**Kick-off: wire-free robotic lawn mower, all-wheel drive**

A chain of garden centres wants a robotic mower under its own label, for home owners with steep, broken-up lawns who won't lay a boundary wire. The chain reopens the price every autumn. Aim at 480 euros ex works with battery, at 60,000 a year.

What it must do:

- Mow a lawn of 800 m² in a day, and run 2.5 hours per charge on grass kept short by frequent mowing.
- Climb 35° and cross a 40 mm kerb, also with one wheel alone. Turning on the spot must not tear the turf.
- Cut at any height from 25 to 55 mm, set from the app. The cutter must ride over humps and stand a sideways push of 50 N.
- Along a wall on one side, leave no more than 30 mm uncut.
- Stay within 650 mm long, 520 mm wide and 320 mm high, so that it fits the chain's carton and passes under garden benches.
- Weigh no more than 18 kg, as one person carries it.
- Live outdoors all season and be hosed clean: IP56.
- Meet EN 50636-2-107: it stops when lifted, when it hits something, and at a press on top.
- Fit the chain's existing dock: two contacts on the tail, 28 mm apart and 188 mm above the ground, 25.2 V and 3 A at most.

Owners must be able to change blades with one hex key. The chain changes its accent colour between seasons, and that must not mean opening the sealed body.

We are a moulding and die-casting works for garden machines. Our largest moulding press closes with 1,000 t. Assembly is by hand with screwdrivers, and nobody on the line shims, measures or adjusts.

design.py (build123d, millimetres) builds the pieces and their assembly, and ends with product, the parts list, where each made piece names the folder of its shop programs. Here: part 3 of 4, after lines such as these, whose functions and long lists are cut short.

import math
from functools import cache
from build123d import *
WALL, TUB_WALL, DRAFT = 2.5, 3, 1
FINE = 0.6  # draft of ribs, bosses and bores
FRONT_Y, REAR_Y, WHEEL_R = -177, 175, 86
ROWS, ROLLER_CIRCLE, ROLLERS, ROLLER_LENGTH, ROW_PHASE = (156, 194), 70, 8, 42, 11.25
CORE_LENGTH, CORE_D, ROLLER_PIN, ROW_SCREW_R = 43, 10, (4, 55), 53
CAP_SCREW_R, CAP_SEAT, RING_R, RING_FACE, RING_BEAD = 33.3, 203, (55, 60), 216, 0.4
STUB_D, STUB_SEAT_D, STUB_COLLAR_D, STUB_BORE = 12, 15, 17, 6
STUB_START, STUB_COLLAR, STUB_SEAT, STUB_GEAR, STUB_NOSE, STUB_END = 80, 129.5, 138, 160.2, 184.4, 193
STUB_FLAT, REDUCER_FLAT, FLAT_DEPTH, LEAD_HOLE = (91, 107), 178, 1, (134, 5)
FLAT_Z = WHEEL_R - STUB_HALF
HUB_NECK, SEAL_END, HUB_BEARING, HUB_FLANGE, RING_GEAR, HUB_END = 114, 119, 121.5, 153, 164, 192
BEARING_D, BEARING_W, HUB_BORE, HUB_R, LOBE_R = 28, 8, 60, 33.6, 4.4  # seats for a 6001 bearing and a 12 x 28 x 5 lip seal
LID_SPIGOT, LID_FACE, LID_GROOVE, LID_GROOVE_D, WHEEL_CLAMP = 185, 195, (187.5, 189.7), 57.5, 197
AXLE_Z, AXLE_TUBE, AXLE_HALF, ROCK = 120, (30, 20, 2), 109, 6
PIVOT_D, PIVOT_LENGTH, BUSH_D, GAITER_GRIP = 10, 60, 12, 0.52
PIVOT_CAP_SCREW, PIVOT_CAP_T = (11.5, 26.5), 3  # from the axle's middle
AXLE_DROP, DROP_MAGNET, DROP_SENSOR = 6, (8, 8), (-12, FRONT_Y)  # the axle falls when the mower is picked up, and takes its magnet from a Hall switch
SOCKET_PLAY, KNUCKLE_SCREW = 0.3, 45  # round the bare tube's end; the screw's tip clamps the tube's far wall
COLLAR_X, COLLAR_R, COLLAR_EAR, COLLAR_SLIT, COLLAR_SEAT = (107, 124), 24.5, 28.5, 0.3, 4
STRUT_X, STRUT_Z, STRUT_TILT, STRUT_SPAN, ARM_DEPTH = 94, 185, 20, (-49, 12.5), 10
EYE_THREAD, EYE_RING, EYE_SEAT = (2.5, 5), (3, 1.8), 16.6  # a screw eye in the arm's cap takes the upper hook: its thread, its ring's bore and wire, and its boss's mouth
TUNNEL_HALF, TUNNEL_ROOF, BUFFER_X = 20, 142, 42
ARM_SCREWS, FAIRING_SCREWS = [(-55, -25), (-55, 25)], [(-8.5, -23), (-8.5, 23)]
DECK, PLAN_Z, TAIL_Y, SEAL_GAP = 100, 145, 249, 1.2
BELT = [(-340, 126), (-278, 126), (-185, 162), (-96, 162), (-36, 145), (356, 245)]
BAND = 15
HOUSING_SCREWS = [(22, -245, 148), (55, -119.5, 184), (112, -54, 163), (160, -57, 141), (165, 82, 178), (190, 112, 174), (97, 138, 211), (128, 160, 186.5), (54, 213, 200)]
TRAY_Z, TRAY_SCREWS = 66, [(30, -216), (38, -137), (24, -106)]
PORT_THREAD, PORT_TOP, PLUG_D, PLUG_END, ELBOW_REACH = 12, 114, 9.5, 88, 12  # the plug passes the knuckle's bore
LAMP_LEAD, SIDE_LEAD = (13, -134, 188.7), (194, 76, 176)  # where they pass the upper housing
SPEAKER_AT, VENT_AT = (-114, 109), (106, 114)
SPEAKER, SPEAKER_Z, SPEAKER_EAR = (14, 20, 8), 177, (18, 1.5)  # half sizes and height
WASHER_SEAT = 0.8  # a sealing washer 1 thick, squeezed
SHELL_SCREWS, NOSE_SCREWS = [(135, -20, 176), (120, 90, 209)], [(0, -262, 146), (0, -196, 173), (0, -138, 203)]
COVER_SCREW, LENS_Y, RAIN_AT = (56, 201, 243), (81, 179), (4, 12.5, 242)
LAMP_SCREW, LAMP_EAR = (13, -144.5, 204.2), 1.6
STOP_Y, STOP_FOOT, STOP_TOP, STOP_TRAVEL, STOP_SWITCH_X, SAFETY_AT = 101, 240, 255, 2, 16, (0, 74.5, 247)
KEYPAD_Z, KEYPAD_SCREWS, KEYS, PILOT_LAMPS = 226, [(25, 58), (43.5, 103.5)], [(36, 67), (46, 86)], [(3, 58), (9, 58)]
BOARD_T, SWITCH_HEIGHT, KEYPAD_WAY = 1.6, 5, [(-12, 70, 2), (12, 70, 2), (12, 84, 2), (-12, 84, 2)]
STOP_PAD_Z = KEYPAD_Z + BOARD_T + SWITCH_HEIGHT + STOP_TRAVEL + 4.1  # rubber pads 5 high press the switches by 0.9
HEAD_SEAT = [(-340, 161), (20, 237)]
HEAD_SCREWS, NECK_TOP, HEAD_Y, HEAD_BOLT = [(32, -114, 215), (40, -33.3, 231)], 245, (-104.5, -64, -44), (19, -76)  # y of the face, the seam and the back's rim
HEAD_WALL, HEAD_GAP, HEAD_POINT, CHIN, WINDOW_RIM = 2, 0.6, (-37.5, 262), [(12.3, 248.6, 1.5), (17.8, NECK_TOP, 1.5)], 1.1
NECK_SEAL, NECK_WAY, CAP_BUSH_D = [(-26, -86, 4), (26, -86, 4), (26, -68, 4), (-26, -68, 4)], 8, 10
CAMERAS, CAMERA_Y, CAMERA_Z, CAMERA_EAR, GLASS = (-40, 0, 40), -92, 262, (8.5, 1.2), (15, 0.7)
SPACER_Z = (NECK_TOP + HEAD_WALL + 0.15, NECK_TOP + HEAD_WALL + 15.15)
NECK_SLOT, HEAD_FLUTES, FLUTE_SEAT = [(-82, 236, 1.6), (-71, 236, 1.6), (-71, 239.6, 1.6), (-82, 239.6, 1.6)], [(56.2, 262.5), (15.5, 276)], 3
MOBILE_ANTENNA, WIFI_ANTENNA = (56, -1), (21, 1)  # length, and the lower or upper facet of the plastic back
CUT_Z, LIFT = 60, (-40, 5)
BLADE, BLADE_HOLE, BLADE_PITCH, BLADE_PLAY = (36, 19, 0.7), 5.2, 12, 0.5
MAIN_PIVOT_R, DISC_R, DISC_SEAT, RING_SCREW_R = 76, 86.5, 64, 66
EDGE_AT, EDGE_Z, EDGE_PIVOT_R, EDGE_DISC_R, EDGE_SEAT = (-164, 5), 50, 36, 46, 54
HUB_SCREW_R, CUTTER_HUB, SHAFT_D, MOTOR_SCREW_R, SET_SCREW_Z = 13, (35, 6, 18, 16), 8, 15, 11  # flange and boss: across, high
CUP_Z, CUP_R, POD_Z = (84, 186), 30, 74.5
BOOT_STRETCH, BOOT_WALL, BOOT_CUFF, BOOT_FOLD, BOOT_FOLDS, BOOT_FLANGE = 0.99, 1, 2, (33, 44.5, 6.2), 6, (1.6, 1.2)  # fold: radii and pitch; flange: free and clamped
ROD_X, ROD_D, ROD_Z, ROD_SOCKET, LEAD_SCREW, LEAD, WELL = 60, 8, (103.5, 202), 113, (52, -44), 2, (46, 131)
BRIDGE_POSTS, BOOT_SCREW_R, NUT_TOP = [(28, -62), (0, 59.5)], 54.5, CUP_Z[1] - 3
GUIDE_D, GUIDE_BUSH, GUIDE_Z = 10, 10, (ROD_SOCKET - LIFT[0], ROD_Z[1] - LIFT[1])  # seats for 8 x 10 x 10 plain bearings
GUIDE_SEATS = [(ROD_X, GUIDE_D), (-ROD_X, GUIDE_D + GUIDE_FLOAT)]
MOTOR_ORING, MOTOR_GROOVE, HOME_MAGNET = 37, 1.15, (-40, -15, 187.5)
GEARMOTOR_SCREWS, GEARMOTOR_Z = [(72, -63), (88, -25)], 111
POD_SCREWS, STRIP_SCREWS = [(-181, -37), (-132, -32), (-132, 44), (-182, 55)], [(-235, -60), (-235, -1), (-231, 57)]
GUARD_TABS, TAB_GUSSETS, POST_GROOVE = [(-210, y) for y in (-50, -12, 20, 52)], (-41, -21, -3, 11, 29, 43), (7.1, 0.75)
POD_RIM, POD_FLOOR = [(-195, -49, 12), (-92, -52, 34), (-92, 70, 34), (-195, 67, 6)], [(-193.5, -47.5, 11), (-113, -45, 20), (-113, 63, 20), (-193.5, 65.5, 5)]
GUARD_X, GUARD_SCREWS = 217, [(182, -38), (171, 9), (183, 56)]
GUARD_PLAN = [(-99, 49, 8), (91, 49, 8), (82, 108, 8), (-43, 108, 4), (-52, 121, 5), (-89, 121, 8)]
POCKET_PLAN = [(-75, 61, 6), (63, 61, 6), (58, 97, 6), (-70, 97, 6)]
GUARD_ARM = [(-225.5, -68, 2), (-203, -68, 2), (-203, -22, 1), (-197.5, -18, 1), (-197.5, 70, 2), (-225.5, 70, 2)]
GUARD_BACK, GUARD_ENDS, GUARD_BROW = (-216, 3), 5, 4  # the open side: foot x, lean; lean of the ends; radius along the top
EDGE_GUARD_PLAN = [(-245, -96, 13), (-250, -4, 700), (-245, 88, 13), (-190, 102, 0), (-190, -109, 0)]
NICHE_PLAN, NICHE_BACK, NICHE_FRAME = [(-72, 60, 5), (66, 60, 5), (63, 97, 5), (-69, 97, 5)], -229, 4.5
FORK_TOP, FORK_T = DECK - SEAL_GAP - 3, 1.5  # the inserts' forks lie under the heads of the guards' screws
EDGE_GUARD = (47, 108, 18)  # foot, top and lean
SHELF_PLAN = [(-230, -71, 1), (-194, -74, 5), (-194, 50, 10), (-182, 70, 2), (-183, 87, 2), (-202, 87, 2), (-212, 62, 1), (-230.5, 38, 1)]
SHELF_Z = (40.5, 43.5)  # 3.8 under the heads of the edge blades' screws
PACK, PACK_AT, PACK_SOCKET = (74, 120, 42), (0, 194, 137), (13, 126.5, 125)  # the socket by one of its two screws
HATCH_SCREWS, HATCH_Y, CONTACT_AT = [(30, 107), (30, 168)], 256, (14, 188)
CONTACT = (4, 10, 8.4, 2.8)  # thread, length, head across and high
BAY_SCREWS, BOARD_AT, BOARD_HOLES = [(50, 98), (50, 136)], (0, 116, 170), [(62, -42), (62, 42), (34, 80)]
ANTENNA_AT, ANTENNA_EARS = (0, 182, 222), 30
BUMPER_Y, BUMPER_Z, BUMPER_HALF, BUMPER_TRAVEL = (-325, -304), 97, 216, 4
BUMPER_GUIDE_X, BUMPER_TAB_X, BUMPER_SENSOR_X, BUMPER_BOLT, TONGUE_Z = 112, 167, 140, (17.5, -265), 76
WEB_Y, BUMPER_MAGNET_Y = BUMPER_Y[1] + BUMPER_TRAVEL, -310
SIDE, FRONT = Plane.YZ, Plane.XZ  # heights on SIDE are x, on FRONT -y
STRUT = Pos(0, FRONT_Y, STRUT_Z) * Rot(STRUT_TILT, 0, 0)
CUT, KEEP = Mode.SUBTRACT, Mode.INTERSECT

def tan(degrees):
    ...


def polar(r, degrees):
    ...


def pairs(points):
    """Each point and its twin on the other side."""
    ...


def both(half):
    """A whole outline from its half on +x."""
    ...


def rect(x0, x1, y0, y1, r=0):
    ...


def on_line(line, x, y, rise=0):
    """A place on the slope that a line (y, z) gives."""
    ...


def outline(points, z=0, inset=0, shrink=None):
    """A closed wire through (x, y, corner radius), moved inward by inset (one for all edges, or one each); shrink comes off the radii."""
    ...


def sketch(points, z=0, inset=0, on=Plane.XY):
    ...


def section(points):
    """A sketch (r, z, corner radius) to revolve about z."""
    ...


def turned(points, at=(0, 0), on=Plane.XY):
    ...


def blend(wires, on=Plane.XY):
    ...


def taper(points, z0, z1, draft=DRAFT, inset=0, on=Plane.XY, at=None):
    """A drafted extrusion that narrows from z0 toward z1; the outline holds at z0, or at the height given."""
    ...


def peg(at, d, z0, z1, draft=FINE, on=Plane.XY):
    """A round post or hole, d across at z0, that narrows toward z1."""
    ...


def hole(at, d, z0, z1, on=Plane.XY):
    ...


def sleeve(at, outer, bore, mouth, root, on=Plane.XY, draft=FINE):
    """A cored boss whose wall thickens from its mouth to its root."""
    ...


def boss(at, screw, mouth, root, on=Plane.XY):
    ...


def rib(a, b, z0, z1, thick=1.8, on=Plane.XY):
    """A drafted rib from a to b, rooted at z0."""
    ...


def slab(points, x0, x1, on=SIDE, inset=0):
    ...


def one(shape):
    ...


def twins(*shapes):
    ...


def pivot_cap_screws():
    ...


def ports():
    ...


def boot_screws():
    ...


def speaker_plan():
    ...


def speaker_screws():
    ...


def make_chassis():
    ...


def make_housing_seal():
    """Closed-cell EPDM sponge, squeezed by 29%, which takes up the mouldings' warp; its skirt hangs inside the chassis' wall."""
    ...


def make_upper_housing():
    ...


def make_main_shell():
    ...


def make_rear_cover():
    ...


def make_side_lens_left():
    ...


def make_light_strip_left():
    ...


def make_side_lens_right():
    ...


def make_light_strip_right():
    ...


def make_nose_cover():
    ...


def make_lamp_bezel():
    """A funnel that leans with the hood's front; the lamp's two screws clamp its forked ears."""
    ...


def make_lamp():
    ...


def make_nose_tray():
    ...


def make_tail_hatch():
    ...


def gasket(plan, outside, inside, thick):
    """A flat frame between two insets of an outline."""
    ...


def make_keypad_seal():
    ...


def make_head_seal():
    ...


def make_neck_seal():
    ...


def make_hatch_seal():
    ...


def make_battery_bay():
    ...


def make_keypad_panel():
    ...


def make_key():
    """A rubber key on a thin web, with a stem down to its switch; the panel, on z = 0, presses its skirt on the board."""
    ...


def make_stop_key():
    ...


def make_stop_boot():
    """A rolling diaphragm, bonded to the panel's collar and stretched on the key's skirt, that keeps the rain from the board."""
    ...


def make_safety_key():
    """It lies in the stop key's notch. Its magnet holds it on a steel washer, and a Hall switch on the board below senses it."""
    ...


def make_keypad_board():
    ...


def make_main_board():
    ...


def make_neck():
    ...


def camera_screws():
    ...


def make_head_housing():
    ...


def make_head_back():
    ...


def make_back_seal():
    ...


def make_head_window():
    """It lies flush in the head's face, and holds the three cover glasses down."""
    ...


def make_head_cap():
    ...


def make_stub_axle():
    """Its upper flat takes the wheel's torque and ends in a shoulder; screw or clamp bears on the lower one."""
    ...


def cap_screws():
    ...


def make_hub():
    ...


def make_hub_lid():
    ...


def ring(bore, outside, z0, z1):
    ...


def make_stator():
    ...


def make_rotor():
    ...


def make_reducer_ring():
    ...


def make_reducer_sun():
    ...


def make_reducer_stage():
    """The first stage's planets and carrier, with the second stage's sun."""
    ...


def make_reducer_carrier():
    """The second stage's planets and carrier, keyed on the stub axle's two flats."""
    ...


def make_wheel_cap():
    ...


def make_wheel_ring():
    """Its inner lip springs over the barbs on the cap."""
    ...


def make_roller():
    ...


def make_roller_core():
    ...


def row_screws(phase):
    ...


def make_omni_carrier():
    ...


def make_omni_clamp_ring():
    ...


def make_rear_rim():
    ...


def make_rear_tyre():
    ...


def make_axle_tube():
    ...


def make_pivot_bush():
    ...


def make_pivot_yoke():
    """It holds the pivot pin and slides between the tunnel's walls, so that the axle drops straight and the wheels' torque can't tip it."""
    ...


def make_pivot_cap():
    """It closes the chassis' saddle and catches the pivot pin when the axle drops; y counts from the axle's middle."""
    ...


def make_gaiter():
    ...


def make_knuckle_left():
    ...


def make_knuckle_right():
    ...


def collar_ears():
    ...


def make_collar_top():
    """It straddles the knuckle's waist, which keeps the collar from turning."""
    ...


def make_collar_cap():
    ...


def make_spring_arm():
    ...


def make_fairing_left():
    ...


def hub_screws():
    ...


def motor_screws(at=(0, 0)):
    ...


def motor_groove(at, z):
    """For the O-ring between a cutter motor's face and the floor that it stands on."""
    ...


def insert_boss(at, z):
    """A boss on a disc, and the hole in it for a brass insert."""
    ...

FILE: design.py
def make_main_disc():
    low = CUT_Z + BLADE[2] + BLADE_PLAY
    bosses = [insert_boss(polar(MAIN_PIVOT_R, 90 + 60 * k), low) for k in range(6)]
    with BuildPart() as disc:
        revolve(section([(0, DISC_SEAT - 3), (6, DISC_SEAT - 3, 2), (8.5, DISC_SEAT), (19.5, DISC_SEAT, 1.5), (22, 69, 2), (31, 69, 8), (41, low), (DISC_R, low), (DISC_R, low + WALL, 1), (42, low + WALL),
                         (32, 69 + WALL, 8), (20, 69 + WALL), (18, DISC_SEAT + WALL), (6.05, DISC_SEAT + WALL), (6, DISC_SEAT - 0.5), (0, DISC_SEAT - 0.5)]), Axis.Z)
        add([b for b, _ in bosses] + [peg(at, 6.2, low + 1, low + 8) for at in pairs([(RING_SCREW_R, 0)])])
        with PolarLocations(0, 6, 90):
            add(rib((38, 0), (MAIN_PIVOT_R - 4, 0), low + 2.2, low + 6))
        add([h for _, h in bosses] + [peg(at, 2.3, low, low + 8) for at in pairs([(RING_SCREW_R, 0)])] + [hole(at, 4.4, DISC_SEAT, DISC_SEAT + WALL) for at in hub_screws()], mode=CUT)
    return disc.part


def make_blade_ring():
    top = CUT_Z + BLADE[2] + BLADE_PLAY
    with BuildPart() as shield:
        revolve(section([(42, top), (42, 58.4), (58, 54.8, 10), (84, 54.8, 1), (84, 56.8), (58.3, 56.8, 10), (46.5, 59.4), (46, top)]), Axis.Z)
        add([peg(at, 10, 56, top) for at in pairs([(RING_SCREW_R, 0)])])
        add([s for at in pairs([(RING_SCREW_R, 0)]) for s in (peg(at, 6.2, 54, 58.7), hole(at, 3.2, 58, top))], mode=CUT)
        with PolarLocations(MAIN_PIVOT_R, 6, 90):
            add(hole((0, 0), 9.6, 54, 58), mode=CUT)
    return shield.part


def make_edge_disc():
    low = EDGE_Z + BLADE[2] + BLADE_PLAY
    lobes = [(*polar(r, 90 + 120 * k + turn), 6) for k in range(3) for r, turn in ((45, -17), (45, 17), (30, 60))]
    bosses = [insert_boss(polar(EDGE_PIVOT_R, 90 + 120 * k), low) for k in range(3)]
    with BuildPart() as disc:
        add([peg((0, 0), 2 * EDGE_DISC_R, EDGE_SEAT + WALL, EDGE_SEAT), taper(lobes, EDGE_SEAT, low, 8)])
        add(taper(lobes, EDGE_SEAT + WALL, low + WALL, 8, 2) - peg((0, 0), 45, low, 58), mode=CUT)
        add([b for b, _ in bosses])
        add(turned([(7.5, low - 1), (19.5, low - 1), (18.5, EDGE_SEAT), (9, EDGE_SEAT), (7.5, low + 1)]) + turned([(0, low - 1), (7.6, low - 1), (7.6, low + 1.1), (4, low + 0.2), (0, low)]), mode=CUT)
        add([peg((0, 0), 12.1, EDGE_SEAT + WALL, EDGE_SEAT), *(h for _, h in bosses), *(hole(at, 4.4, EDGE_SEAT, EDGE_SEAT + WALL) for at in edge_hub_screws())], mode=CUT)
    return disc.part


def edge_hub_screws():
    return [(-x, -y) for x, y in hub_screws()]


def make_cutter_hub():
    flange, thick, neck, high = CUTTER_HUB
    with BuildPart() as hub:
        revolve(section([(SHAFT_D / 2, -2), (5.6, -2), (5.95, -1.65), (5.95, 0), (flange / 2, 0), (flange / 2, thick), (neck / 2, thick), (neck / 2, high - 0.5), (neck / 2 - 0.5, high), (SHAFT_D / 2, high)]), Axis.Z)
        add([hole(at, 4, 0, thick) for at in hub_screws()] + [hole((0, SET_SCREW_Z), 4, 0, neck, FRONT)], mode=CUT)
    return hub.part


def motor_case(d, length):
    """A brushless cutter motor, its mounting face on z = 0."""
    with BuildPart() as case:
        revolve(section([(SHAFT_D / 2 + 0.03, -2), (9.9, -2), (9.9, 0), (d / 2, 0, 1), (d / 2, length, 3), (0, length), (0, length - 8), (SHAFT_D / 2 + 0.03, length - 8)]), Axis.Z)
        add([hole(at, 4, 0, 8) for at in motor_screws()], mode=CUT)
    return case.part


def motor_shaft(length):
    """Its flat is just as long as the set screw is thick: that sets the disc's height, and keeps it on if the screw slackens."""
    with BuildPart() as shaft:
        add(hole((0, 0), SHAFT_D, -22, length - 8.1))
        add(slab(rect(-5, 5, -6, FLAT_DEPTH - SHAFT_D / 2), -11.6, -7.4, Plane.XY), mode=CUT)
    return shaft.part


def nut_screws():
    return [(LEAD_SCREW[0] + s * 6, LEAD_SCREW[1] + s * 6) for s in (1, -1)]


def cup_casting(machined):
    """The cutter motor's carrier and heat sink. It only rests on the lead screw's nut, so the disc rides up over a hump."""
    (low, top), (sx, sy) = CUP_Z, LEAD_SCREW
    plate = [(-ROD_X - 9, -9, 8), (-26, -44, 10), (sx - 16, sy, 4), (sx - 12, sy - 14, 6), (sx + 15, sy - 14, 8), (ROD_X + 9, 9, 8), (22, 42, 10), (-22, 42, 10), (-ROD_X - 9, 9, 8)]
    with BuildPart() as cup:
        add(peg((0, 0), 2 * CUP_R, low, top, -DRAFT))
        add(taper(plate, NUT_TOP, top, 2))
        add([peg(at, 16, NUT_TOP, end, 1.5 if end > top else DRAFT) for at in pairs([(ROD_X, 0)]) for end in GUIDE_Z])
        # Ribs to the guides, and cooling fins
        add(twins(rib((CUP_R + 1, 0), (ROD_X - 6, 0), top - 1, top + 9, 2.6)))
        add([rib(polar(CUP_R + 1, a), polar(40, a), top - 1, top + 9, 2.6) for a in (20, 40, 60, 80, 100, 120, 140, 160, 240, 260, 280, 300, 320, 340)])
        add(peg(HOME_MAGNET, 8, HOME_MAGNET[2], NUT_TOP, -2) + peg(HOME_MAGNET, 8.3, NUT_TOP, NUT_TOP - 2, 2))
        add([peg((0, 0), 2 * CUP_R - 6, low + 3, top + 20, -DRAFT), peg((0, 0), 20, low + 3, low, -2), *(peg(at, 4.4, low + 3, low, -2) for at in motor_screws())], mode=CUT)
        add([hole((x, 0), d, *GUIDE_Z) if machined else peg((x, 0), d - 0.5, *reversed(GUIDE_Z), DRAFT) for x, d in GUIDE_SEATS], mode=CUT)
        add([Pos(sx, sy) * Rot(0, 0, 45) * taper(rect(-12.5, 12.5, -4.8, 4.8, 4), top, NUT_TOP, 2), motor_groove((0, 0), low + 3)], mode=CUT)
        if machined:
            add(hole(HOME_MAGNET, 3, HOME_MAGNET[2], NUT_TOP - 2), mode=CUT)
    return cup.part


def make_lift_cup():
    return cup_casting(True)


def make_lift_rod():
    long = ROD_Z[1] - ROD_Z[0]
    with BuildPart() as rod:
        revolve(section([(0, 0), (ROD_D / 2 - 0.5, 0), (ROD_D / 2, 0.5), (ROD_D / 2, long - 0.5), (ROD_D / 2 - 0.5, long), (2, long), (2, long - 9),
                         (1.65, long - 9), (1.65, long - 12.4), (0, long - 13)]), Axis.Z)
    return rod.part


def make_lift_bridge():
    """Screwed to three posts of the chassis, it holds the upper ends of both rods and of the lead screw."""
    (sx, sy), ((px, py), (_, back)), z = LEAD_SCREW, BRIDGE_POSTS, ROD_Z[1]
    plate = both([(px + 7, py - 8, 6), (sx + 9, sy - 6, 8), (ROD_X + 9, 8, 6), (8, 8, 4), (8, back + 8, 6)])
    with BuildPart() as bridge:
        add(taper(plate, z, z + 7))
        add(taper(plate, z + 3, z + 7, -DRAFT, 2.2), mode=CUT)
        add([peg((-28, -15), 6.2, z + 2, z + 9), *twins(rib((7, 7), (px + 11, py - 4.5), z + 2, z + 7, 2))])
        add([hole(at, 4.4, z, z + 3) for at in pairs([(ROD_X, 0)])] + [hole(at, 3.9, z, z + 3) for at in pairs(BRIDGE_POSTS)], mode=CUT)
        add([hole(LEAD_SCREW, 5.25, z, z + 3), peg((-28, -15), 2.3, z, z + 9), taper(both([(19, py + 8, 4), (7, -24, 3)]), z + 3, z)], mode=CUT)
    return bridge.part


def make_nut_fork():
    """Screwed under the nut's flange, it straddles one of the bridge's posts and keeps the nut from turning."""
    (sx, sy), (px, py), seat = LEAD_SCREW, BRIDGE_POSTS[0], NUT_TOP - 3
    reach, gap = math.dist(LEAD_SCREW, BRIDGE_POSTS[0]), 7.7
    half = [(-12.5, 8, 5), (reach - 12, 11, 3), (reach + 4, 11, 1.5), (reach + 4, gap, 1), (reach - 9, gap, 4)]
    with BuildPart() as fork:
        add(Pos(sx, sy) * Rot(0, 0, math.degrees(math.atan2(py - sy, px - sx))) * taper([*half, *((x, -y, r) for x, y, r in reversed(half))], seat, seat - 3))
        add([peg(at, 5.8, seat - 1, seat - 8) for at in nut_screws()])
        add([hole(LEAD_SCREW, 10.4, seat - 3, seat), *(peg(at, 2.3, seat, seat - 8) for at in nut_screws())], mode=CUT)
    return fork.part


def boot_fold(wall=0):
    """The boot's inside (r, z), or with wall its outside: from the cuff on the cup through the folds to the flange."""
    (crest, bulge, pitch), rise, gap = BOOT_FOLD, 1, 1.1
    cuff, waist = BOOT_STRETCH * CUP_R + BOOT_CUFF * bool(wall), pitch - 2 * rise - gap
    points = []
    for k in range(BOOT_FOLDS + 1):
        z = WELL[1] - pitch * (BOOT_FOLDS - k)
        points += [(crest + wall, z - waist + wall), (crest + wall, z - wall)] if k else [(cuff, CUP_Z[0] + 1), (cuff, z - wall)]
        points += [(bulge - BOOT_WALL + wall, z + rise - wall), (bulge - BOOT_WALL + wall, z + rise + gap + wall)]
    return points[:-1]


def make_lift_boot():
    """Thin and deeply folded, so that the carrier's weight draws it out; its flange lies on the rim of the chassis' well."""
    inside, outside, top, edge = boot_fold(), boot_fold(BOOT_WALL), WELL[1] + BOOT_FLANGE[0], WELL[0] + TUB_WALL
    cuff, low = outside[0]
    with BuildPart() as boot:
        revolve(section([*inside, (inside[-1][0], top), (edge, top), (edge, WELL[1]), *reversed(outside)]), Axis.Z)
        revolve(section(rect(cuff - 1, cuff + 1.2, low, low + 1)), Axis.Z)  # a bead keeps the tie in place
    return boot.part


def make_boot_ring():
    z, inner, outer = WELL[1] + BOOT_FLANGE[1], WELL[0] - 1.5, WELL[0] + 4.5
    with BuildPart() as clamp:
        revolve(section([(inner, z), (outer, z), (outer - 0.05, z + 3), (inner + 2.4, z + 3), (inner + 2.3, z + 7), (inner + 0.15, z + 7)]), Axis.Z)
        add([peg(at, 10, z, z + 3) for at in boot_screws()])
        add([hole(at, 3.2, z, z + 3) for at in boot_screws()], mode=CUT)
    return clamp.part


def make_gearmotor():
    sx, sy = LEAD_SCREW
    with BuildPart() as motor:
        extrude(sketch(rect(sx - 11, sx + 26, sy - 12, sy + 12, 4), GEARMOTOR_Z - 6), 24, dir=(0, 0, 1))
        add(hole((sy, GEARMOTOR_Z + 6), 21, sx + 26, sx + 50, SIDE))
        for x, y in GEARMOTOR_SCREWS:
            extrude(sketch(rect(x - 4, x + 4, *sorted((y + math.copysign(4, y - sy), sy)), 3), GEARMOTOR_Z), 2, dir=(0, 0, 1))
        add([hole(LEAD_SCREW, 6.05, GEARMOTOR_Z, GEARMOTOR_Z + 18), *(hole(at, 3.2, GEARMOTOR_Z, GEARMOTOR_Z + 2) for at in GEARMOTOR_SCREWS)], mode=CUT)
    return motor.part


def make_gearmotor_shaft():
    face = GEARMOTOR_Z + 18.2
    with BuildPart() as shaft:
        revolve(section([(0, GEARMOTOR_Z), (3, GEARMOTOR_Z), (3, face), (2, face), (2, face + 10), (0, face + 10)]), Axis.Z)
        add(slab(rect(-3, 3, -3, -1.5), face, face + 10, Plane.XY), mode=CUT)
    return shaft.part


def make_lead_screw():
    foot, top = GEARMOTOR_Z + 18.2, ROD_Z[1] - 0.2
    with BuildPart() as screw:
        revolve(section([(0, foot), (4, foot), (4, top), (2.5, top), (2.5, top + 4.2), (0, top + 4.2)]), Axis.Z)
        add(hole((0, 0), 4.05, foot, foot + 10) - slab(rect(-3, 3, -3, -1.53), foot, foot + 10, Plane.XY), mode=CUT)
    return screw.part


def make_lead_nut():
    seat, foot = NUT_TOP - 3, GEARMOTOR_Z + 18 - LIFT[0]
    with BuildPart() as nut:
        add(turned([(4.03, foot), (5.1, foot), (5.1, seat), (12, seat), (12, NUT_TOP), (4.03, NUT_TOP)], LEAD_SCREW))
        add([hole(at, 3.2, seat, NUT_TOP) for at in nut_screws()], mode=CUT)
    return nut.part


def pod_body(inset):
    return blend([outline(POD_FLOOR, POD_Z + inset, inset), outline(POD_RIM, DECK - SEAL_GAP, inset * 1.2)])


def make_edge_pod():
    top = DECK - SEAL_GAP
    with BuildPart() as pod:
        add(pod_body(0))
        extrude(sketch(rect(-218, -193.5, -57, 59, 1), top - 3), 3, dir=(0, 0, 1))
        # Gussets carry the guard's tab
        add([one(slab([(-193, top - 2), (-217, top - 2), (-217, top - 3.5), (-194, POD_Z + 4), (-193, POD_Z + 4)], -y - 2, -y + 2, FRONT) & rib((-220, y), (-190, y), top, POD_Z, 2.6)) for y in TAB_GUSSETS])
        add(pod_body(WALL), mode=CUT)
        add([peg(at, 13, DECK, POD_Z + 1, -FINE) for at in POD_SCREWS])
        # The posts bottom on the deck, each with an O-ring round its screw
        add([s for at in POD_SCREWS for s in (peg(at, 8.6, DECK - 3, POD_Z - 1, -FINE), hole(at, 4.6, DECK - 3, DECK), hole(at, POST_GROOVE[0], DECK - POST_GROOVE[1], DECK))], mode=CUT)
        add([hole(EDGE_AT, 20, POD_Z, POD_Z + 3), *(hole(at, 4.4, POD_Z, POD_Z + 3) for at in motor_screws(EDGE_AT)), motor_groove(EDGE_AT, POD_Z + WALL)], mode=CUT)
        add([hole(at, 3.9, top - 3, top) for at in GUARD_TABS], mode=CUT)
    return pod.part


def make_pod_seal():
    return gasket(POD_RIM, 0.8, 3.9, 1.8)


# Side guards

def bulge(x, y, r, z0, z1):
    return slab([(150, y - r - 1), (x + r, y - r, r - 0.1), (x + r, y + r, r - 0.1), (150, y + r + 1)], z0, z1, Plane.XY)


def pocket(inset, back):
    """The scoop in the left guard, with room left round its three screws."""
    mouth, end = POCKET_PLAN, [(-44, 63, 6), (62, 63, 6), (57, 96, 6), (-43, 96, 6)]
    body = blend([outline(end, back, inset), outline(mouth, GUARD_X, inset), outline(mouth, GUARD_X + 3, inset - 0.1)], SIDE)
    return one(body.cut(*(bulge(x, y, 7 + inset, 50, 110) for x, y in GUARD_SCREWS)))


def fork_blade(at, reach, tip=0, play=0):
    """A drafted blade from a screw to its root, which lies reach along x from it; with play, the slot that it passes."""
    (x, y), way = at, math.copysign(1, reach)
    plan = rect(y - 3.8 - play, y + 3.8 + play, FORK_TOP - FORK_T + 0.02 - play, FORK_TOP - 0.04 + play / 3)
    return taper(plan, x + reach, x - way * tip, 0.55, on=SIDE, at=x)


def fork(at, bore, reach):
    (x, y), way = at, math.copysign(1, reach)
    slot = [(-3 * way, bore / 2 + 0.1, 0), (bore / 2 * way, bore / 2, bore / 2 - 0.1)]
    return fork_blade(at, reach, 2) - slab([(x + u, y + side * v, r) for side in (1, -1) for u, v, r in slot[::side]], FORK_TOP - 3, DECK, Plane.XY)


def screw_way(x, y):
    """What is cored out of a bulge from behind; a pad under the roof is the fork's seat."""
    room = bulge(x, y, 4.6, 60, DECK) & taper(rect(y - 9, y + 9, 63, DECK - 3), 150, 200, on=SIDE, at=x - 4.6)
    return one(room - slab(rect(y - 9, y + 9, FORK_TOP, DECK), x - 4.6, 200))


def make_left_guard():
    with BuildPart() as guard:
        add(taper(GUARD_PLAN, GUARD_X - WALL, GUARD_X, on=SIDE))
        add(blend([outline([(-47, 60.3, 3), (65.3, 60.3, 3), (61.3, DECK, 3), (-46, DECK, 3)], 163), outline([(-78.5, 58.3, 7), (66.5, 58.3, 7), (62.5, DECK, 3), (-73, DECK, 3)], GUARD_X - 1)], SIDE))
        add([one(slab([(GUARD_X - 1, 59.5), (GUARD_X - 1, 50), (GUARD_X - 18, 59.5)], -y - 2, -y + 2, FRONT) & rib((190, y), (220, y), 60, 49, 2)) for y in range(-60, 61, 13)])
        add(pocket(0, 165.5), mode=CUT)
        add([s for x, y in GUARD_SCREWS for s in (screw_way(x, y), hole((x, y), 8.8, 55, FORK_TOP), hole((x, y), 4.6, FORK_TOP, DECK))], mode=CUT)
        add([fork_blade(at, GUARD_X - at[0], play=0.15) for at in GUARD_SCREWS], mode=CUT)
    return guard.part


def make_left_insert():
    with BuildPart() as insert:
        add(one(pocket(0.1, 165.6) & slab(rect(-99, 99, 40, 120), 150, GUARD_X)))
        add(taper([(-80, 58, 7), (67, 58, 7), (59.5, 105, 6), (-73, 105, 6)], GUARD_X, GUARD_X + 2, 2, on=SIDE))
        add([fork(at, 4.6, GUARD_X - at[0]) for at in GUARD_SCREWS])
        add([pocket(1.7, 167.2), slab(rect(-60, GUARD_SCREWS[0][1], 50, 110), 160, 171)], mode=CUT)
    return insert.part


@cache
def guard_face(inset):
    """The right guard as a solid, before its inboard side is cut off: a bowed face that leans inward, between round ends."""
    foot, top, lean = EDGE_GUARD
    rise = top - inset - foot
    high = [(x + rise * tan(lean) * bool(r), y - math.copysign(rise * tan(GUARD_ENDS), y) * (abs(y) > 50), r - 7 * bool(r)) for x, y, r in EDGE_GUARD_PLAN]
    body = blend([outline(EDGE_GUARD_PLAN, foot, inset), outline(high, top - inset, inset)])
    return one(body.fillet(GUARD_BROW - inset, [e for e in body.edges().group_by(Axis.Z)[-1] if (e @ 0.5).X < -191]))


def niche(inset):
    return taper(NICHE_PLAN, NICHE_BACK - inset, -260, -DRAFT, inset, SIDE, NICHE_BACK)


def guard_window(reach):
    """The niche, taller behind the insert's frame, and the slots for its forks."""
    plan = [(y, z + 3.2 * (z > 80), r) for y, z, r in NICHE_PLAN]
    slots = [fork_blade(at, NICHE_BACK - 1 - at[0], NICHE_BACK + 3 - at[0], 0.15) for at in GUARD_TABS]
    return one(taper(plan, NICHE_BACK, reach, -DRAFT, on=SIDE).fuse(*slots))


def right_guard_body(inset):
    (foot, top, _), (back, lean) = EDGE_GUARD, GUARD_BACK
    outboard = slab([(-270, foot), (back, foot), (back - (top - foot) * tan(lean), top), (-270, top)], -120, 120, FRONT)
    return (guard_face(inset) & outboard) + taper(GUARD_ARM, DECK - SEAL_GAP, top + 0.5 - inset, 2, inset)


def make_right_guard():
    foot, top, _ = EDGE_GUARD
    (front, sill, _), (rear, *_) = NICHE_PLAN[:2]
    with BuildPart() as guard:
        add(right_guard_body(0))
        add(right_guard_body(WALL) - taper(rect(-260, NICHE_BACK + 2, front - WALL, rear + WALL, 1), sill - 3, top, -FINE), mode=CUT)
        add([peg(at, 7, DECK - SEAL_GAP, top - 1, -FINE) for at in GUARD_TABS] + [boss(at, 3.5, foot, 58.5) for at in STRIP_SCREWS])
        # A rib through each boss bears on the pod's tab to both sides of the screw
        add([rib((NICHE_BACK + 1.5, y), (-204 if y < -20 else -198.5, y), top - 1, DECK - SEAL_GAP, 2.2) for _, y in GUARD_TABS])
        add([guard_window(-260), *(peg(at, 2.8, DECK - SEAL_GAP, top - 1.2) for at in GUARD_TABS)], mode=CUT)
    return guard.part


def make_right_insert():
    """A cup with a frame that lies on the guard's face; four forks reach through the guard to its screws."""
    with BuildPart() as insert:
        add(niche(0.1) + (taper(NICHE_PLAN, NICHE_BACK, -260, DRAFT, -NICHE_FRAME, SIDE) - guard_face(0)))
        add(guard_face(-1.7), mode=KEEP)
        add([fork(at, 3.9, NICHE_BACK - 1 - at[0]) for at in GUARD_TABS])
        add(niche(1.6), mode=CUT)
    return insert.part


def make_guard_strip():
    foot = EDGE_GUARD[0]
    step = [(-245, -80, 2), (-225, -71, 2), (-227, 30, 40), (-207, 64, 2), (-244.8, 73, 2), (-249.2, -4, 700)]
    with BuildPart() as strip:
        add([taper(step, foot, foot - 4, 10), taper(SHELF_PLAN, *reversed(SHELF_Z))])
        add(one(taper(SHELF_PLAN, foot, SHELF_Z[0], at=SHELF_Z[1]) & taper(step, SHELF_Z[0], foot, FINE, at=foot)))
        add(taper(step, SHELF_Z[0], foot - 4, 3, 2.6), mode=CUT)
        add([hole(at, 3.9, foot - 4, foot) for at in STRIP_SCREWS] + [peg(at, 7.6, foot - 5, foot - 2) for at in STRIP_SCREWS], mode=CUT)
    return strip.part


# Bumper

def bumper_body(inset):
    front, back = BUMPER_Y
    rows = [(back, 0, 24, 5, 1), (front + 17, 2.4, 23.82, 5.2, 1), (front + 12, 5.6, 23.2, 5.5, 0.95), (front + 7, 9, 22, 6, 0.8), (front + 3, 12.5, 20, 7, 0.55), (front + 0.8, 16, 16.5, 7, 0.3), (front, 21, 11.5, 6, 0.1)]
    wires = [outline(rect(x - BUMPER_HALF, BUMPER_HALF - x, BUMPER_Z - z, BUMPER_Z + z, r), -y - inset * min(k / 5, 1), inset * share) for k, (y, x, z, r, share) in enumerate(rows)]
    return FRONT * Solid.make_loft(wires)


def bumper_notch():
    back = BUMPER_Y[1]
    return slab(both([(88, back + 1), (78, back - 8, 3)]), BUMPER_Z + 17, BUMPER_Z + 30, Plane.XY)


def make_bumper_face():
    front, back = BUMPER_Y
    with BuildPart() as face:
        add(bumper_body(0))
        add(bumper_body(WALL), mode=CUT)
        add([boss(at, 3.5, -WEB_Y - WALL, -front - 1, FRONT) for at in pairs([(BUMPER_GUIDE_X, BUMPER_Z)])])
        add([sleeve(at, 9.2, 5.2, -BUMPER_MAGNET_Y, -front - 1, FRONT) for at in pairs([(BUMPER_SENSOR_X, BUMPER_Z)])])
        add([hole(at, 6.05, -BUMPER_MAGNET_Y, 3 - BUMPER_MAGNET_Y, FRONT) for at in pairs([(BUMPER_SENSOR_X, BUMPER_Z)])], mode=CUT)
        add([rib((x - 5, BUMPER_Z + dz), (x + 5, BUMPER_Z + dz), -back + 1, -WEB_Y - 1, 2, FRONT) for x, dz in pairs([(BUMPER_TAB_X, 22.6), (BUMPER_TAB_X, -22.6)])])
        add(bumper_notch(), mode=CUT)
    return face.part

def make_bumper_beam():
    web, z = -WEB_Y, BUMPER_Z
    frame = lambda x, h, r: rect(-x, x, z - h, z + h, r)
    tube = lambda plan, root, tip, wall: taper(plan, root, tip, FINE, on=FRONT) - taper(plan, root, tip, -FINE, wall, FRONT)
    depth = slab(both([(220, -310), (220, -272), (152, -272, 12), (135, -287, 12)]), 60, 130, Plane.XY)
    with BuildPart() as beam:
        add([taper(frame(BUMPER_HALF, 25, 5), web, web - WALL, on=FRONT), tube(frame(BUMPER_HALF - 0.2, 24.8, 5), web - 1, web - 6, 2.2), tube(frame(207.5, 20.4, 3), web - 1, web + 7, 2)])
        # Box and ribs behind the web; the boxes at the ends stand in front of the wheels
        ribs = [rib((x, z - 13), (x, z + 13), web - 1, web - 27, 2, FRONT) for x, in pairs([(84,), (140,), (184,)])] + twins(rib((140, z), (203, z), web - 1, web - 27, 2, FRONT))
        add([s for part in (tube(frame(204, 14.5, 3), web - 1, web - 28, 2.4), *ribs) for s in (part & depth).solids()])
        # The tongue that is bolted into the nose
        add(blend([outline(rect(-30, 30, TONGUE_Z, TONGUE_Z + thick), -y) for y, thick in ((WEB_Y + 1, 4.45), (-252, 3.9))], FRONT))
        add(twins(one(slab([(WEB_Y + 1, TONGUE_Z + 1), (-254, TONGUE_Z + 1), (-284, z), (WEB_Y + 1, z)], 25, 32) & rib((28.5, 70), (28.5, 110), web - 1, 252, 2.8, FRONT))))
        add(twins(*(rib((x, TONGUE_Z - 3), (x, TONGUE_Z + 1), web - 1, 285, 1.8, FRONT) for x in (9, 16, 23))))  # ribs under its root
        add([peg(at, 13, TONGUE_Z + 1, TONGUE_Z + 4.2) for at in pairs([BUMPER_BOLT])] + [peg(at, 6.2, web - 1, web - 9, on=FRONT) for at in pairs([(BUMPER_SENSOR_X - 12, z)])])
        # Three ribs place each nut and keep it from turning
        x, y = BUMPER_BOLT
        add(twins(*(rib((x + dx, TONGUE_Z + 2), (x + dx, TONGUE_Z + 8.3), web - 1, -y - dy, 2.8, FRONT) for dx, dy in ((-6.2, 6), (0, -6), (6.2, 6)))))
        add([hole(at, 6.6, TONGUE_Z, TONGUE_Z + 5) for at in pairs([BUMPER_BOLT])] + [peg(at, 2.3, web, web - 9, on=FRONT) for at in pairs([(BUMPER_SENSOR_X - 12, z)])], mode=CUT)
        add([hole(at, 7.7, web, web - WALL, FRONT) for at in pairs([(BUMPER_GUIDE_X, z)])] + [hole((0, z), 12, web, web - WALL, FRONT)], mode=CUT)
        add([slab(rect(x - 6, x + 6, z + dz - 4, z + dz + 4), web + 0.01, web - 6, FRONT) for x, dz in pairs([(BUMPER_TAB_X, 25.2), (BUMPER_TAB_X, -25.2)])], mode=CUT)
    return beam.part


# Small made pieces and bought ones

def make_charge_contact():
    d, length, head, high = CONTACT
    with BuildPart() as contact:
        revolve(section([(0, -length), (d / 2 - 0.4, -length), (d / 2, 0.4 - length), (d / 2, 0), (head / 2, 0), (head / 2, high - 0.8), (head / 2 - 0.8, high), (0, high)]), Axis.Z)
    return contact.part


SPRINGS = {  # wire, outside, active coils, free and fitted length
    "strut": (1.3, 21.2, 6, 48, STRUT_SPAN[1] - STRUT_SPAN[0]),  # it pulls, so that the pivot stays seated uphill, yet lets the axle drop
    "bumper": (0.9, 12, 6, 30, WEB_Y - BUMPER_Y[0] - WALL),
    "stop": (0.7, 9, 8, 32, STOP_TOP - 2 - KEYPAD_Z - BOARD_T),
}


def coil(name):
    wire, outside, _, _, fitted = SPRINGS[name]
    return ring(outside - 2 * wire, outside, 0, fitted)


def make_strut_spring():
    return coil("strut")


def make_bumper_spring():
    return coil("bumper")


def make_stop_spring():
    return coil("stop")


@cache
def headed(d, length, head, high, point, crown):
    """A screw with a hexagon socket: point is the length of its tip, crown the rounding of its head."""
    tip = d / 10 if point > d / 2 else d / 2 - point
    with BuildPart() as screw:
        revolve(section([(0, -length), (tip, -length), (d / 2, point - length), (d / 2, 0), (head / 2, 0), (head / 2, high - crown), (head / 2 - crown, high), (0, high)]), Axis.Z)
        with BuildSketch(Plane.XY.offset(high)):
            RegularPolygon(min(0.38 * d, head / 2 - crown - 0.3), 6)
        extrude(amount=-0.55 * high, mode=CUT)
    return screw.part


def tapping(d, length):
    return headed(d, length, round(1.9 * d, 1), 0.83 * d, 0.8 * d, 0.32 * d)


def button_screw(length, d=4):
    return headed(d, length, 1.9 * d, 0.55 * d, 0.12 * d, 0.45 * d)


def cap_screw(length, d=5):
    return headed(d, length, {4: 7, 5: 8.5}[d], d, 0.12 * d, 0.08 * d)


def hexagon(flats, high, bore=0.0, shank=(0, 0)):
    with BuildPart() as part:
        with BuildSketch():
            RegularPolygon(flats / 2, 6, major_radius=False)
        extrude(amount=high)
        if bore:
            Hole(bore / 2)
        else:
            add(hole((0, 0), shank[0], -shank[1], 0))
    return part.part


def rod(d, z0, z1):
    with BuildPart() as part:
        revolve(section([(0, z0), (0.4 * d, z0), (d / 2, z0 + d / 10), (d / 2, z1 - d / 10), (0.4 * d, z1), (0, z1)]), Axis.Z)
    return part.part


def block(plan, z0, z1, holes=()):
    with BuildPart() as part:
        extrude(sketch(plan, z0), z1 - z0, dir=(0, 0, 1))
        for at, d in holes:
            add(hole(at, d, z0, z1), mode=CUT)
    return part.part


def oring(bore, cord=1.5):
    with BuildPart() as seal:
        Torus((bore + cord) / 2, cord / 2)
    return seal.part


def make_spring_eye():
    """Its shank leaves the ring at z = 0."""
    (d, length), (bore, wire) = EYE_THREAD, EYE_RING
    with BuildPart() as eye:
        with Locations(Pos(0, 0, -bore / 2 - wire)):
            Torus((bore + wire) / 2, wire / 2, rotation=(90, 0, 0))
        revolve(section([(0, -wire / 2), (0.4 * wire, -wire / 2), (0.4 * wire, 0), (d / 2, 0), (d / 2, length - 1.5), (d / 10, length), (0, length)]), Axis.Z)
    return eye.part


def make_deck_socket():
    """Its sealing flange lies on the deck's upper face, at z = 0; the plug enters from below."""
    r, top = PORT_THREAD / 2, PORT_TOP - DECK - TUB_WALL
    with BuildPart() as socket:
        revolve(section([(PLUG_D / 2 + 0.4, -6.5), (r, -6.5), (r, 0), (8.5, 0), (8.5, 2.5), (r, 2.5), (r - 1, top), (0, top), (0, 3), (PLUG_D / 2 - 0.02, 3), (PLUG_D / 2 - 0.02, -6)]), Axis.Z)
    return socket.part


def lead_plug(elbow):
    """As it sits in its socket; an elbow's lead leaves along +x, level with the wheels' axes."""
    deck, r = DECK + TUB_WALL, PLUG_D / 2
    end = (WHEEL_R - r if elbow else PLUG_END) - deck
    with BuildPart() as plug:
        revolve(section([(0, end), (r, end, 1.5), (r, 2.5), (r - 0.5, 3), (0, 3)]), Axis.Z)
        if elbow:
            add(peg((0, WHEEL_R - deck), 7.5, 0, ELBOW_REACH, 3, SIDE))
    return plug.part


def make_battery_socket():
    (x, y, z), face = PACK_SOCKET, PACK_AT[1] - PACK[1] / 2
    with BuildPart() as socket:
        extrude(sketch(rect(-8, 8, face - 9, face, 1), z), 10, dir=(0, 0, 1))
        extrude(sketch(rect(-x - 4, x + 4, y - 3.5, y + 3.5, 3), z), 2, dir=(0, 0, 1))
        add([hole(at, 3.2, z, z + 2) for at in pairs([(x, y)])], mode=CUT)
    return socket.part


def antenna_seat(side):
    """The middle of the back's lower or upper facet, inside; z points into the head."""
    rear, (ridge, z) = HEAD_Y[2], HEAD_POINT
    return Pos(0, ridge, z) * Rot(90 + side * math.degrees(math.atan((ridge - rear) / 14)), 0, 0) * Pos(0, side * 6.2, HEAD_WALL)


def head_antenna(length, side):
    return antenna_seat(side) * block(rect(-length / 2, length / 2, -5, 5, 1), 0, 0.4)


def make_cup_tie():
    r, z = BOOT_STRETCH * CUP_R + BOOT_CUFF, CUP_Z[0] + 4.5
    with BuildPart() as tie:
        revolve(section(rect(r - 0.1, r + 1.1, z - 2.4, z + 2.4)), Axis.Z)
        add(slab(rect(-3.5, 3.5, r + 0.5, r + 6, 1), z - 4.4, z + 3.6, Plane.XY) - hole((0, 0), 2 * r + 2.6, z - 5, z - 2.4))  # its lock
    return tie.part


def make_camera():
    ear, thick = CAMERA_EAR
    with BuildPart() as camera:
        extrude(sketch(rect(-6, 6, -7, 7, 1)), 4, dir=(0, 0, -1))
        extrude(sketch(rect(-ear - 2.2, ear + 2.2, -3, 3, 2)), thick, dir=(0, 0, -1))
        add(hole((0, 0), 10, 0, 10.2))
        add([hole(at, 2.4, -thick, 0) for at in pairs([(ear, 0)])], mode=CUT)
    return camera.part


def make_speaker():
    (x, y), (ear, thick) = SPEAKER_AT, SPEAKER_EAR
    with BuildPart() as speaker:
        add([slab(speaker_plan(), SPEAKER_Z, SPEAKER_Z + SPEAKER[2], Plane.XY), slab(rect(x - ear - 3, x + ear + 3, y - 3.5, y + 3.5, 3), SPEAKER_Z, SPEAKER_Z + thick, Plane.XY)])
        add([hole(at, 3.2, SPEAKER_Z, SPEAKER_Z + thick) for at in speaker_screws()], mode=CUT)
    return speaker.part


def make_antenna():
    with BuildPart() as antenna:
        add(hole((0, 0), 48, -2, 9))
        extrude(sketch(rect(-ANTENNA_EARS - 4, ANTENNA_EARS + 4, -5, 5, 4)), 2, dir=(0, 0, -1))
        add([hole(at, 3.2, -2, 0) for at in pairs([(ANTENNA_EARS, 0)])], mode=CUT)
    return antenna.part


# Sockets on the main board, about its middle
SOCKETS = {"front left": (60, -18), "front right": (-60, -18), "rear left": (60, 16), "rear right": (-60, 16), "main cutter": (12, -40), "edge cutter": (-16, -40),
           "lift": (47, -42), "drop": (32, -42), "home": (-2, -42), "bumper": (-49, -42), "speaker": (-36, -42), "keypad": (-47, 42), "rain": (-33, 42), "thermistor": (-24, 42),
           "battery": (-10, 41), "charge": (-20, 79), "lights": (17, 42), "antenna": (32, 42), "head": (47, 41)}
KEYPAD_SOCKET = (0, 77)


def at(places, piece):
    return [place * piece for place in places]


def spots(points, z=None, turn=Location()):
    return [Pos(p[0], p[1], p[2] if z is None else z) * turn for p in points]


def lead(d, colour, stops):
    """A cable through (body, point, direction)."""
    return {"d": d, "finish": colour + " rubber", "through": [[body, list(Vector(p)), list(Vector(way))] for body, p, way in stops]}


def cable(d, colour, points, start=()):
    """Straight runs on the frame with bends of 3.6 diameters; start: the stretch on a moving body that comes before them."""
    corners = [Vector(p) for p in points]
    ways = [(b - a).normalized() for a, b in zip(corners, corners[1:])]
    bends = [(p + way * (side * 3.6 * d * tan(a.get_angle(b) / 2)), way) for p, a, b in zip(corners[1:], ways, ways[1:]) for side, way in ((-1, a), (1, b))]
    return lead(d, colour, [*start, *(("frame", p, way) for p, way in [(corners[0], ways[0]), *bends, (corners[-1], ways[-1])])])


def plug(name, z, shift=0, high=7):
    """A cable's last stretch: from height z down into its socket."""
    x, y = BOARD_AT[0] + SOCKETS[name][0] + shift, BOARD_AT[1] + SOCKETS[name][1]
    return (x, y, z), (x, y, BOARD_AT[2] + BOARD_T + high)


def copies(name, count, first=0):
    return [f"{name}-{first + k + 1}" for k in range(count)]


if __name__ == "__main__":
    FLIP, AFT, AHEAD = Rot(180, 0, 0), Rot(-90, 0, 0), Rot(90, 0, 0)  # a piece's z points down, to the rear, to the front
    SIDES = (1, -1)
    wheels = [Pos(0, y, WHEEL_R) * Rot(0, 0, turn) * SIDE.location for y in (FRONT_Y, REAR_Y) for turn in (0, 180)]
    rows = [wheel * Pos(0, 0, u) * turn for wheel in wheels[:2] for u, turn in zip(ROWS, (Location(), FLIP))]
    rollers = [row * Rot(0, 0, ROW_PHASE + 360 / ROLLERS * k) * Pos(ROLLER_CIRCLE, 0, 0) * AHEAD for row in rows for k in range(ROLLERS)]
    arms = [STRUT * Pos(STRUT_X, 0, 0), STRUT * Pos(-STRUT_X, 0, 0) * Rot(0, 0, 180)]
    axle = Pos(0, FRONT_Y, AXLE_Z)
    collars = [Pos(0, FRONT_Y, WHEEL_R) * Rot(0, 0, turn) for turn in (0, 180)]
    cutters = [Pos(0, 0, DISC_SEAT), Pos(*EDGE_AT, EDGE_SEAT) * Rot(0, 0, 180)]
    motors = [Pos(0, 0, CUP_Z[0] + 3), Pos(*EDGE_AT, POD_Z + WALL)]
    blades = [Rot(0, 0, 90 + 60 * k) * Pos(MAIN_PIVOT_R, 0, CUT_Z) for k in range(6)] + [Pos(*EDGE_AT) * Rot(0, 0, 90 + 120 * k) * Pos(EDGE_PIVOT_R, 0, EDGE_Z) for k in range(3)]
    pivots = [place * Pos(0, 0, BLADE[2] + BLADE_PLAY) * FLIP for place in blades]
    sensors = [Pos(-28, -15, ROD_Z[1]) * Rot(0, 180, 0), *(Pos(s * (BUMPER_SENSOR_X - 12), WEB_Y, BUMPER_Z) * AHEAD * Rot(0, 0, 90 - 90 * s) for s in SIDES),
               Pos(*DROP_SENSOR, TUNNEL_ROOF + TUB_WALL)]
    sockets = spots(ports(), DECK + TUB_WALL)
    contacts = [Pos(x, TAIL_Y + (z - PLAN_Z) * tan(DRAFT), z) * Rot(-90 - DRAFT, 0, 0) for x, z in pairs([CONTACT_AT])]
    guides = [Pos(s * BUMPER_GUIDE_X, WEB_Y, BUMPER_Z) for s in SIDES]
    bush_levels = (GUIDE_Z[0], GUIDE_Z[1] - GUIDE_BUSH)
    hub_bearings = [wheel * Pos(0, 0, u) for wheel in wheels for u in (HUB_BEARING, LID_SPIGOT)]
    sunk = lambda points: [Pos(x, y, z - WALL) * FLIP for x, y, z in points]
    # Where a screw's hole passes a sealed wall, its head has a sealing washer
    housing_seats, shell_seats = sunk(pairs(HOUSING_SCREWS)), sunk(pairs(SHELL_SCREWS) + NOSE_SCREWS)
    arm_seats = [arm * p for arm in arms for p in spots(ARM_SCREWS, -ARM_DEPTH - WALL, FLIP)]
    keypad_seats = spots(pairs(KEYPAD_SCREWS), KEYPAD_Z - 2 * WALL, FLIP)
    on_washers = lambda seats: [seat * Pos(0, 0, WASHER_SEAT) for seat in seats]

    assembly = Compound(children=[
        make_chassis(),  # Chassis-1
        make_housing_seal(),  # Housing seal-1
        make_upper_housing(),  # Upper housing-1
        make_main_shell(),  # Main shell-1
        make_rear_cover(),  # Rear cover-1
        make_nose_cover(),  # Nose cover-1
        make_lamp_bezel(),  # Lamp bezel-1
        make_lamp(),  # Lamp-1
        *at(spots(pairs([LAMP_SCREW]), LAMP_SCREW[2] - 2 * LAMP_EAR, FLIP), tapping(2.9, 9.5)),  # Lamp screw
        make_nose_tray(),  # Nose tray-1
        make_side_lens_left(),  # Side lens left-1
        make_side_lens_right(),  # Side lens right-1
        make_light_strip_left(),  # Light strip left-1
        make_light_strip_right(),  # Light strip right-1
        *at(on_washers(housing_seats), tapping(3.5, 12)),  # Housing screw
        *at(on_washers(shell_seats), tapping(3.5, 12)),  # Shell screw
        *at(shell_seats + housing_seats, ring(3.4, 7, 0, 1)),  # Sealing washer
        *at(arm_seats + contacts, ring(3.9, 8, 0, 1)),  # Wide sealing washer
        *at(keypad_seats, ring(2.8, 6, 0, 1)),  # Small sealing washer
        Pos(LAMP_LEAD) * ring(1.9, 5.6, -3, 3),  # Lamp lead seal-1
        *at(spots(pairs([SIDE_LEAD])), ring(0.95, 2.9, -2.2, 2.2)),  # Wire seal
        *at(spots(pairs([COVER_SCREW])), tapping(3.5, 12)),  # Cover screw
        *at(spots(pairs(TRAY_SCREWS), DECK - WALL, FLIP), tapping(3.5, 12)),  # Tray screw
        *at(spots(pairs([RAIN_AT]), RAIN_AT[2] - 8), rod(3, 0, 10)),  # Rain electrode
        make_keypad_panel(),  # Keypad panel-1
        *at(spots(pairs(KEYS), STOP_FOOT), make_key()),  # Key
        make_stop_key(),  # Stop key-1
        make_stop_boot(),  # Stop boot-1
        make_safety_key(),  # Safety key-1
        Pos(SAFETY_AT) * rod(6, 0, 3),  # Key magnet-1
        Pos(SAFETY_AT) * FLIP * ring(3.2, 7, 0, 0.5),  # Keeper-1
        *at(spots(pairs(PILOT_LAMPS), KEYPAD_Z + 3.5), hole((0, 0), 2.42, 0, 15.5)),  # Light pipe
        *at(spots(pairs([(STOP_SWITCH_X, STOP_Y)]), STOP_PAD_Z), rod(4, -5, 0)),  # Switch pad
        Pos(0, STOP_Y, KEYPAD_Z + BOARD_T) * make_stop_spring(),  # Stop spring-1
        Pos(0, 0, KEYPAD_Z) * make_keypad_board(),  # Keypad board-1
        *at(on_washers(keypad_seats), tapping(2.9, 16)),  # Keypad screw
        Pos(ANTENNA_AT) * make_antenna(),  # Satellite receiver-1
        *at(spots(pairs([(ANTENNA_EARS, ANTENNA_AT[1])]), ANTENNA_AT[2] - 2, FLIP), tapping(2.9, 9.5)),  # Receiver screw
        Pos(0, 0, KEYPAD_Z - 2.5) * make_keypad_seal(),  # Keypad seal-1
        on_line(HEAD_SEAT, 0, HEAD_BOLT[1], -1) * make_head_seal(),  # Head seal-1
        make_neck(),  # Neck-1
        Pos(0, 0, NECK_TOP - 0.9) * make_neck_seal(),  # Neck seal-1
        Pos(0, HEAD_BOLT[1], NECK_TOP) * ring(6.4, NECK_WAY + 0.05, -3, 0),  # Neck bush-1
        make_head_housing(),  # Head housing-1
        make_head_back(),  # Head back-1
        Pos(0, HEAD_Y[1] + 0.5 + HEAD_GAP / 2, 0) * AHEAD * make_back_seal(),  # Back seal-1
        *at([Pos(x, HEAD_Y[1] + FLUTE_SEAT, z) * AFT for x, z in pairs(HEAD_FLUTES)], tapping(2.2, 9.5)),  # Back screw
        head_antenna(*MOBILE_ANTENNA),  # Mobile antenna-1
        head_antenna(*WIFI_ANTENNA),  # Wi-Fi antenna-1
        make_head_window(),  # Head window-1
        *at([Pos(x, HEAD_Y[0] + HEAD_WALL, CAMERA_Z) * AHEAD for x in CAMERAS], hole((0, 0), GLASS[0], 0, GLASS[1])),  # Cover glass
        *at(spots(pairs([HEAD_BOLT]), 276), ring(7.1, CAP_BUSH_D + 0.3, 0, 4.5)),  # Cap bush
        make_head_cap(),  # Head cap-1
        *at(spots(pairs([HEAD_BOLT]), 0), ring(4.2, 8, *SPACER_Z)),  # Head spacer
        *at([Pos(x, CAMERA_Y, CAMERA_Z) * AHEAD for x in CAMERAS], make_camera()),  # Camera
        *at([Pos(x, CAMERA_Y + CAMERA_EAR[1], z) * AFT for x, z in camera_screws()], tapping(2.2, 6.5)),  # Camera screw
        block(rect(-26, 26, -89, -63, 3), NECK_TOP - 11, NECK_TOP - 3, [(p, 4) for p in pairs([HEAD_BOLT])]),  # Vision processor-1
        *at(spots(pairs([HEAD_BOLT]), NECK_TOP - 11, FLIP), tapping(3.5, 38)),  # Head screw
        *at(spots(pairs(HEAD_SCREWS)), tapping(4.2, 16)),  # Neck screw
        make_battery_bay(),  # Battery bay-1
        *at(spots(pairs(BAY_SCREWS), PACK_AT[2] - PACK[2] / 2 + WALL), tapping(3.5, 12)),  # Bay screw
        Pos(PACK_AT) * AHEAD * block(rect(-PACK[0] / 2, PACK[0] / 2, -PACK[2] / 2, PACK[2] / 2, 3), -PACK[1] / 2, PACK[1] / 2),  # Battery-1
        make_battery_socket(),  # Battery socket-1
        *at(spots(pairs([PACK_SOCKET]), PACK_SOCKET[2] + 2), tapping(2.9, 9.5)),  # Socket screw
        Pos(BOARD_AT) * make_main_board(),  # Main board-1
        *at([Pos(BOARD_AT) * p for p in spots(pairs(BOARD_HOLES), BOARD_T)], tapping(2.9, 9.5)),  # Board screw
        make_tail_hatch(),  # Tail hatch-1
        Pos(0, HATCH_Y - 2, PACK_AT[2]) * AFT * make_hatch_seal(),  # Hatch seal-1
        *at([Pos(x, HATCH_Y + WALL, z) * AFT for x, z in pairs(HATCH_SCREWS)], tapping(3.5, 9.5)),  # Hatch screw
        *at(on_washers(contacts), make_charge_contact()),  # Charge contact
        *at([p * Pos(0, 0, -TUB_WALL) * FLIP for p in contacts], hexagon(7, 5, 4)),  # Contact nut
        *at(sockets, make_deck_socket()),  # Deck socket
        *at(spots(ports(), DECK, FLIP), hexagon(15, 3, PORT_THREAD)),  # Socket nut
        *at(sockets[:2], lead_plug(False)),  # Straight plug
        *at([place * Rot(0, 0, turn) for place, turn in zip(sockets[2:], (180, 0, 90))], lead_plug(True)),  # Elbow plug
        make_speaker(),  # Speaker-1
        *at(spots(speaker_screws(), SPEAKER_Z + SPEAKER_EAR[1]), tapping(2.9, 6.5)),  # Speaker screw
        on_line(BELT, *VENT_AT, TUB_WALL - BAND) * block(rect(-10.5, 10.5, -10.5, 10.5, 2), 0, 0.3),  # Vent membrane-1
        *at(wheels, make_stub_axle()),  # Stub axle
        *at([w * Pos(0, 0, LEAD_HOLE[0]) * AHEAD for w in wheels], ring(4, LEAD_HOLE[1] + 0.05, 3.2, 8.1)),  # Lead bush
        *at(wheels, ring(4.4, STUB_BORE + 0.4, STUB_START, STUB_START + 8)),  # Lead seal
        *at(wheels, make_hub()),  # Hub
        *at(wheels, make_hub_lid()),  # Hub lid
        *at(hub_bearings, ring(STUB_D, 17.1, 0, BEARING_W)),  # Hub bearing inner
        *at(hub_bearings, ring(17.7, BEARING_D, 0, BEARING_W)),  # Hub bearing outer
        *at(wheels, ring(STUB_D - 0.15, BEARING_D, HUB_NECK, SEAL_END)),  # Lip seal
        *at(wheels, ring(12.2, 17, STUB_NOSE, LID_SPIGOT)),  # Wave washer
        *at([w * Pos(0, 0, sum(LID_GROOVE) / 2) for w in wheels], oring(LID_GROOVE_D)),  # Lid O-ring
        *at(wheels, make_stator()),  # Stator
        *at(wheels, make_rotor()),  # Rotor
        *at([w * Pos(0, 0, 155) for w in wheels], ring(STUB_SEAT_D, 17.9, 0, 5)),  # Rotor bearing inner
        *at([w * Pos(0, 0, 155) for w in wheels], ring(18.5, 24, 0, 5)),  # Rotor bearing outer
        *at(wheels, make_reducer_sun()),  # Reducer sun
        *at(wheels, make_reducer_stage()),  # Reducer stage
        *at(wheels, make_reducer_carrier()),  # Reducer carrier
        *at(wheels, make_reducer_ring()),  # Reducer ring
        *at(wheels, make_wheel_cap()),  # Wheel cap
        *at(wheels, make_wheel_ring()),  # Wheel ring
        *at([w * p for w in wheels for p in spots(cap_screws(), CAP_SEAT)], cap_screw(20, 4)),  # Cap screw
        *at(rows, make_omni_carrier()),  # Omni carrier
        *at([row * FLIP for row in rows], make_omni_clamp_ring()),  # Omni clamp ring
        *at([row * Pos(*p, -3) * FLIP for row in rows for p in row_screws(ROW_PHASE)], tapping(2.9, 9.5)),  # Row screw
        *at(rollers, make_roller()),  # Roller
        *at(rollers, make_roller_core()),  # Roller core
        *at([p * Pos(0, 0, -ROLLER_PIN[1] / 2) for p in rollers], rod(ROLLER_PIN[0], 0, ROLLER_PIN[1])),  # Roller pin
        *at(wheels[2:], make_rear_rim()),  # Rear rim
        *at(wheels[2:], make_rear_tyre()),  # Rear tyre
        axle * make_axle_tube(),  # Axle tube-1
        axle * Pos(0, 0, AXLE_TUBE[1] / 2) * rod(DROP_MAGNET[0], 0, DROP_MAGNET[1]),  # Drop magnet-1
        *at([axle * turn * Pos(0, 0, AXLE_TUBE[0] / 2) for turn in (AFT, AHEAD)], make_pivot_bush()),  # Pivot bush
        axle * AFT * Pos(0, 0, -PIVOT_LENGTH / 2) * rod(PIVOT_D, 0, PIVOT_LENGTH),  # Pivot pin-1
        axle * make_pivot_yoke(),  # Pivot yoke-1
        *at([Pos(0, FRONT_Y) * Rot(0, 0, turn) for turn in (0, 180)], make_pivot_cap()),  # Pivot cap
        *at(spots(pivot_cap_screws(), DECK - PIVOT_CAP_T, FLIP), tapping(3.5, 12)),  # Pivot screw
        *at([axle * Rot(0, turn, 0) * SIDE.location for turn in (0, 180)], make_gaiter()),  # Gaiter
        make_knuckle_left(),  # Knuckle left-1
        make_knuckle_right(),  # Knuckle right-1
        *at(collars, make_collar_top()),  # Collar top
        *at([c * FLIP for c in collars], make_collar_cap()),  # Collar cap
        *at([c * p for c in collars for p in spots(collar_ears(), -COLLAR_SEAT, FLIP)], tapping(3.5, 12)),  # Collar screw
        *at([Pos(s * STRUT_X, FRONT_Y - AXLE_TUBE[0] / 2 + AXLE_TUBE[2] + KNUCKLE_SCREW, AXLE_Z) * AFT for s in SIDES], cap_screw(KNUCKLE_SCREW)),  # Knuckle screw
        *at([Pos(s * STRUT_X, FRONT_Y, FLAT_Z - 16) * FLIP for s in SIDES], cap_screw(16)),  # Stub screw
        *at(spots(pairs([(BUFFER_X, FRONT_Y)]), TUNNEL_ROOF), block(rect(-5, 5, -5, 5, 4.9), -7, 0)),  # Buffer
        *at([arm * Pos(0, 0, STRUT_SPAN[0]) for arm in arms], make_strut_spring()),  # Strut spring
        *at(arms, make_spring_arm()),  # Spring arm
        *at([arm * Pos(0, 0, EYE_SEAT) * Rot(0, 0, 90) for arm in arms], make_spring_eye()),  # Spring eye
        *at(on_washers(arm_seats), tapping(3.5, 12)),  # Arm screw
        arms[0] * make_fairing_left(),  # Fairing left-1
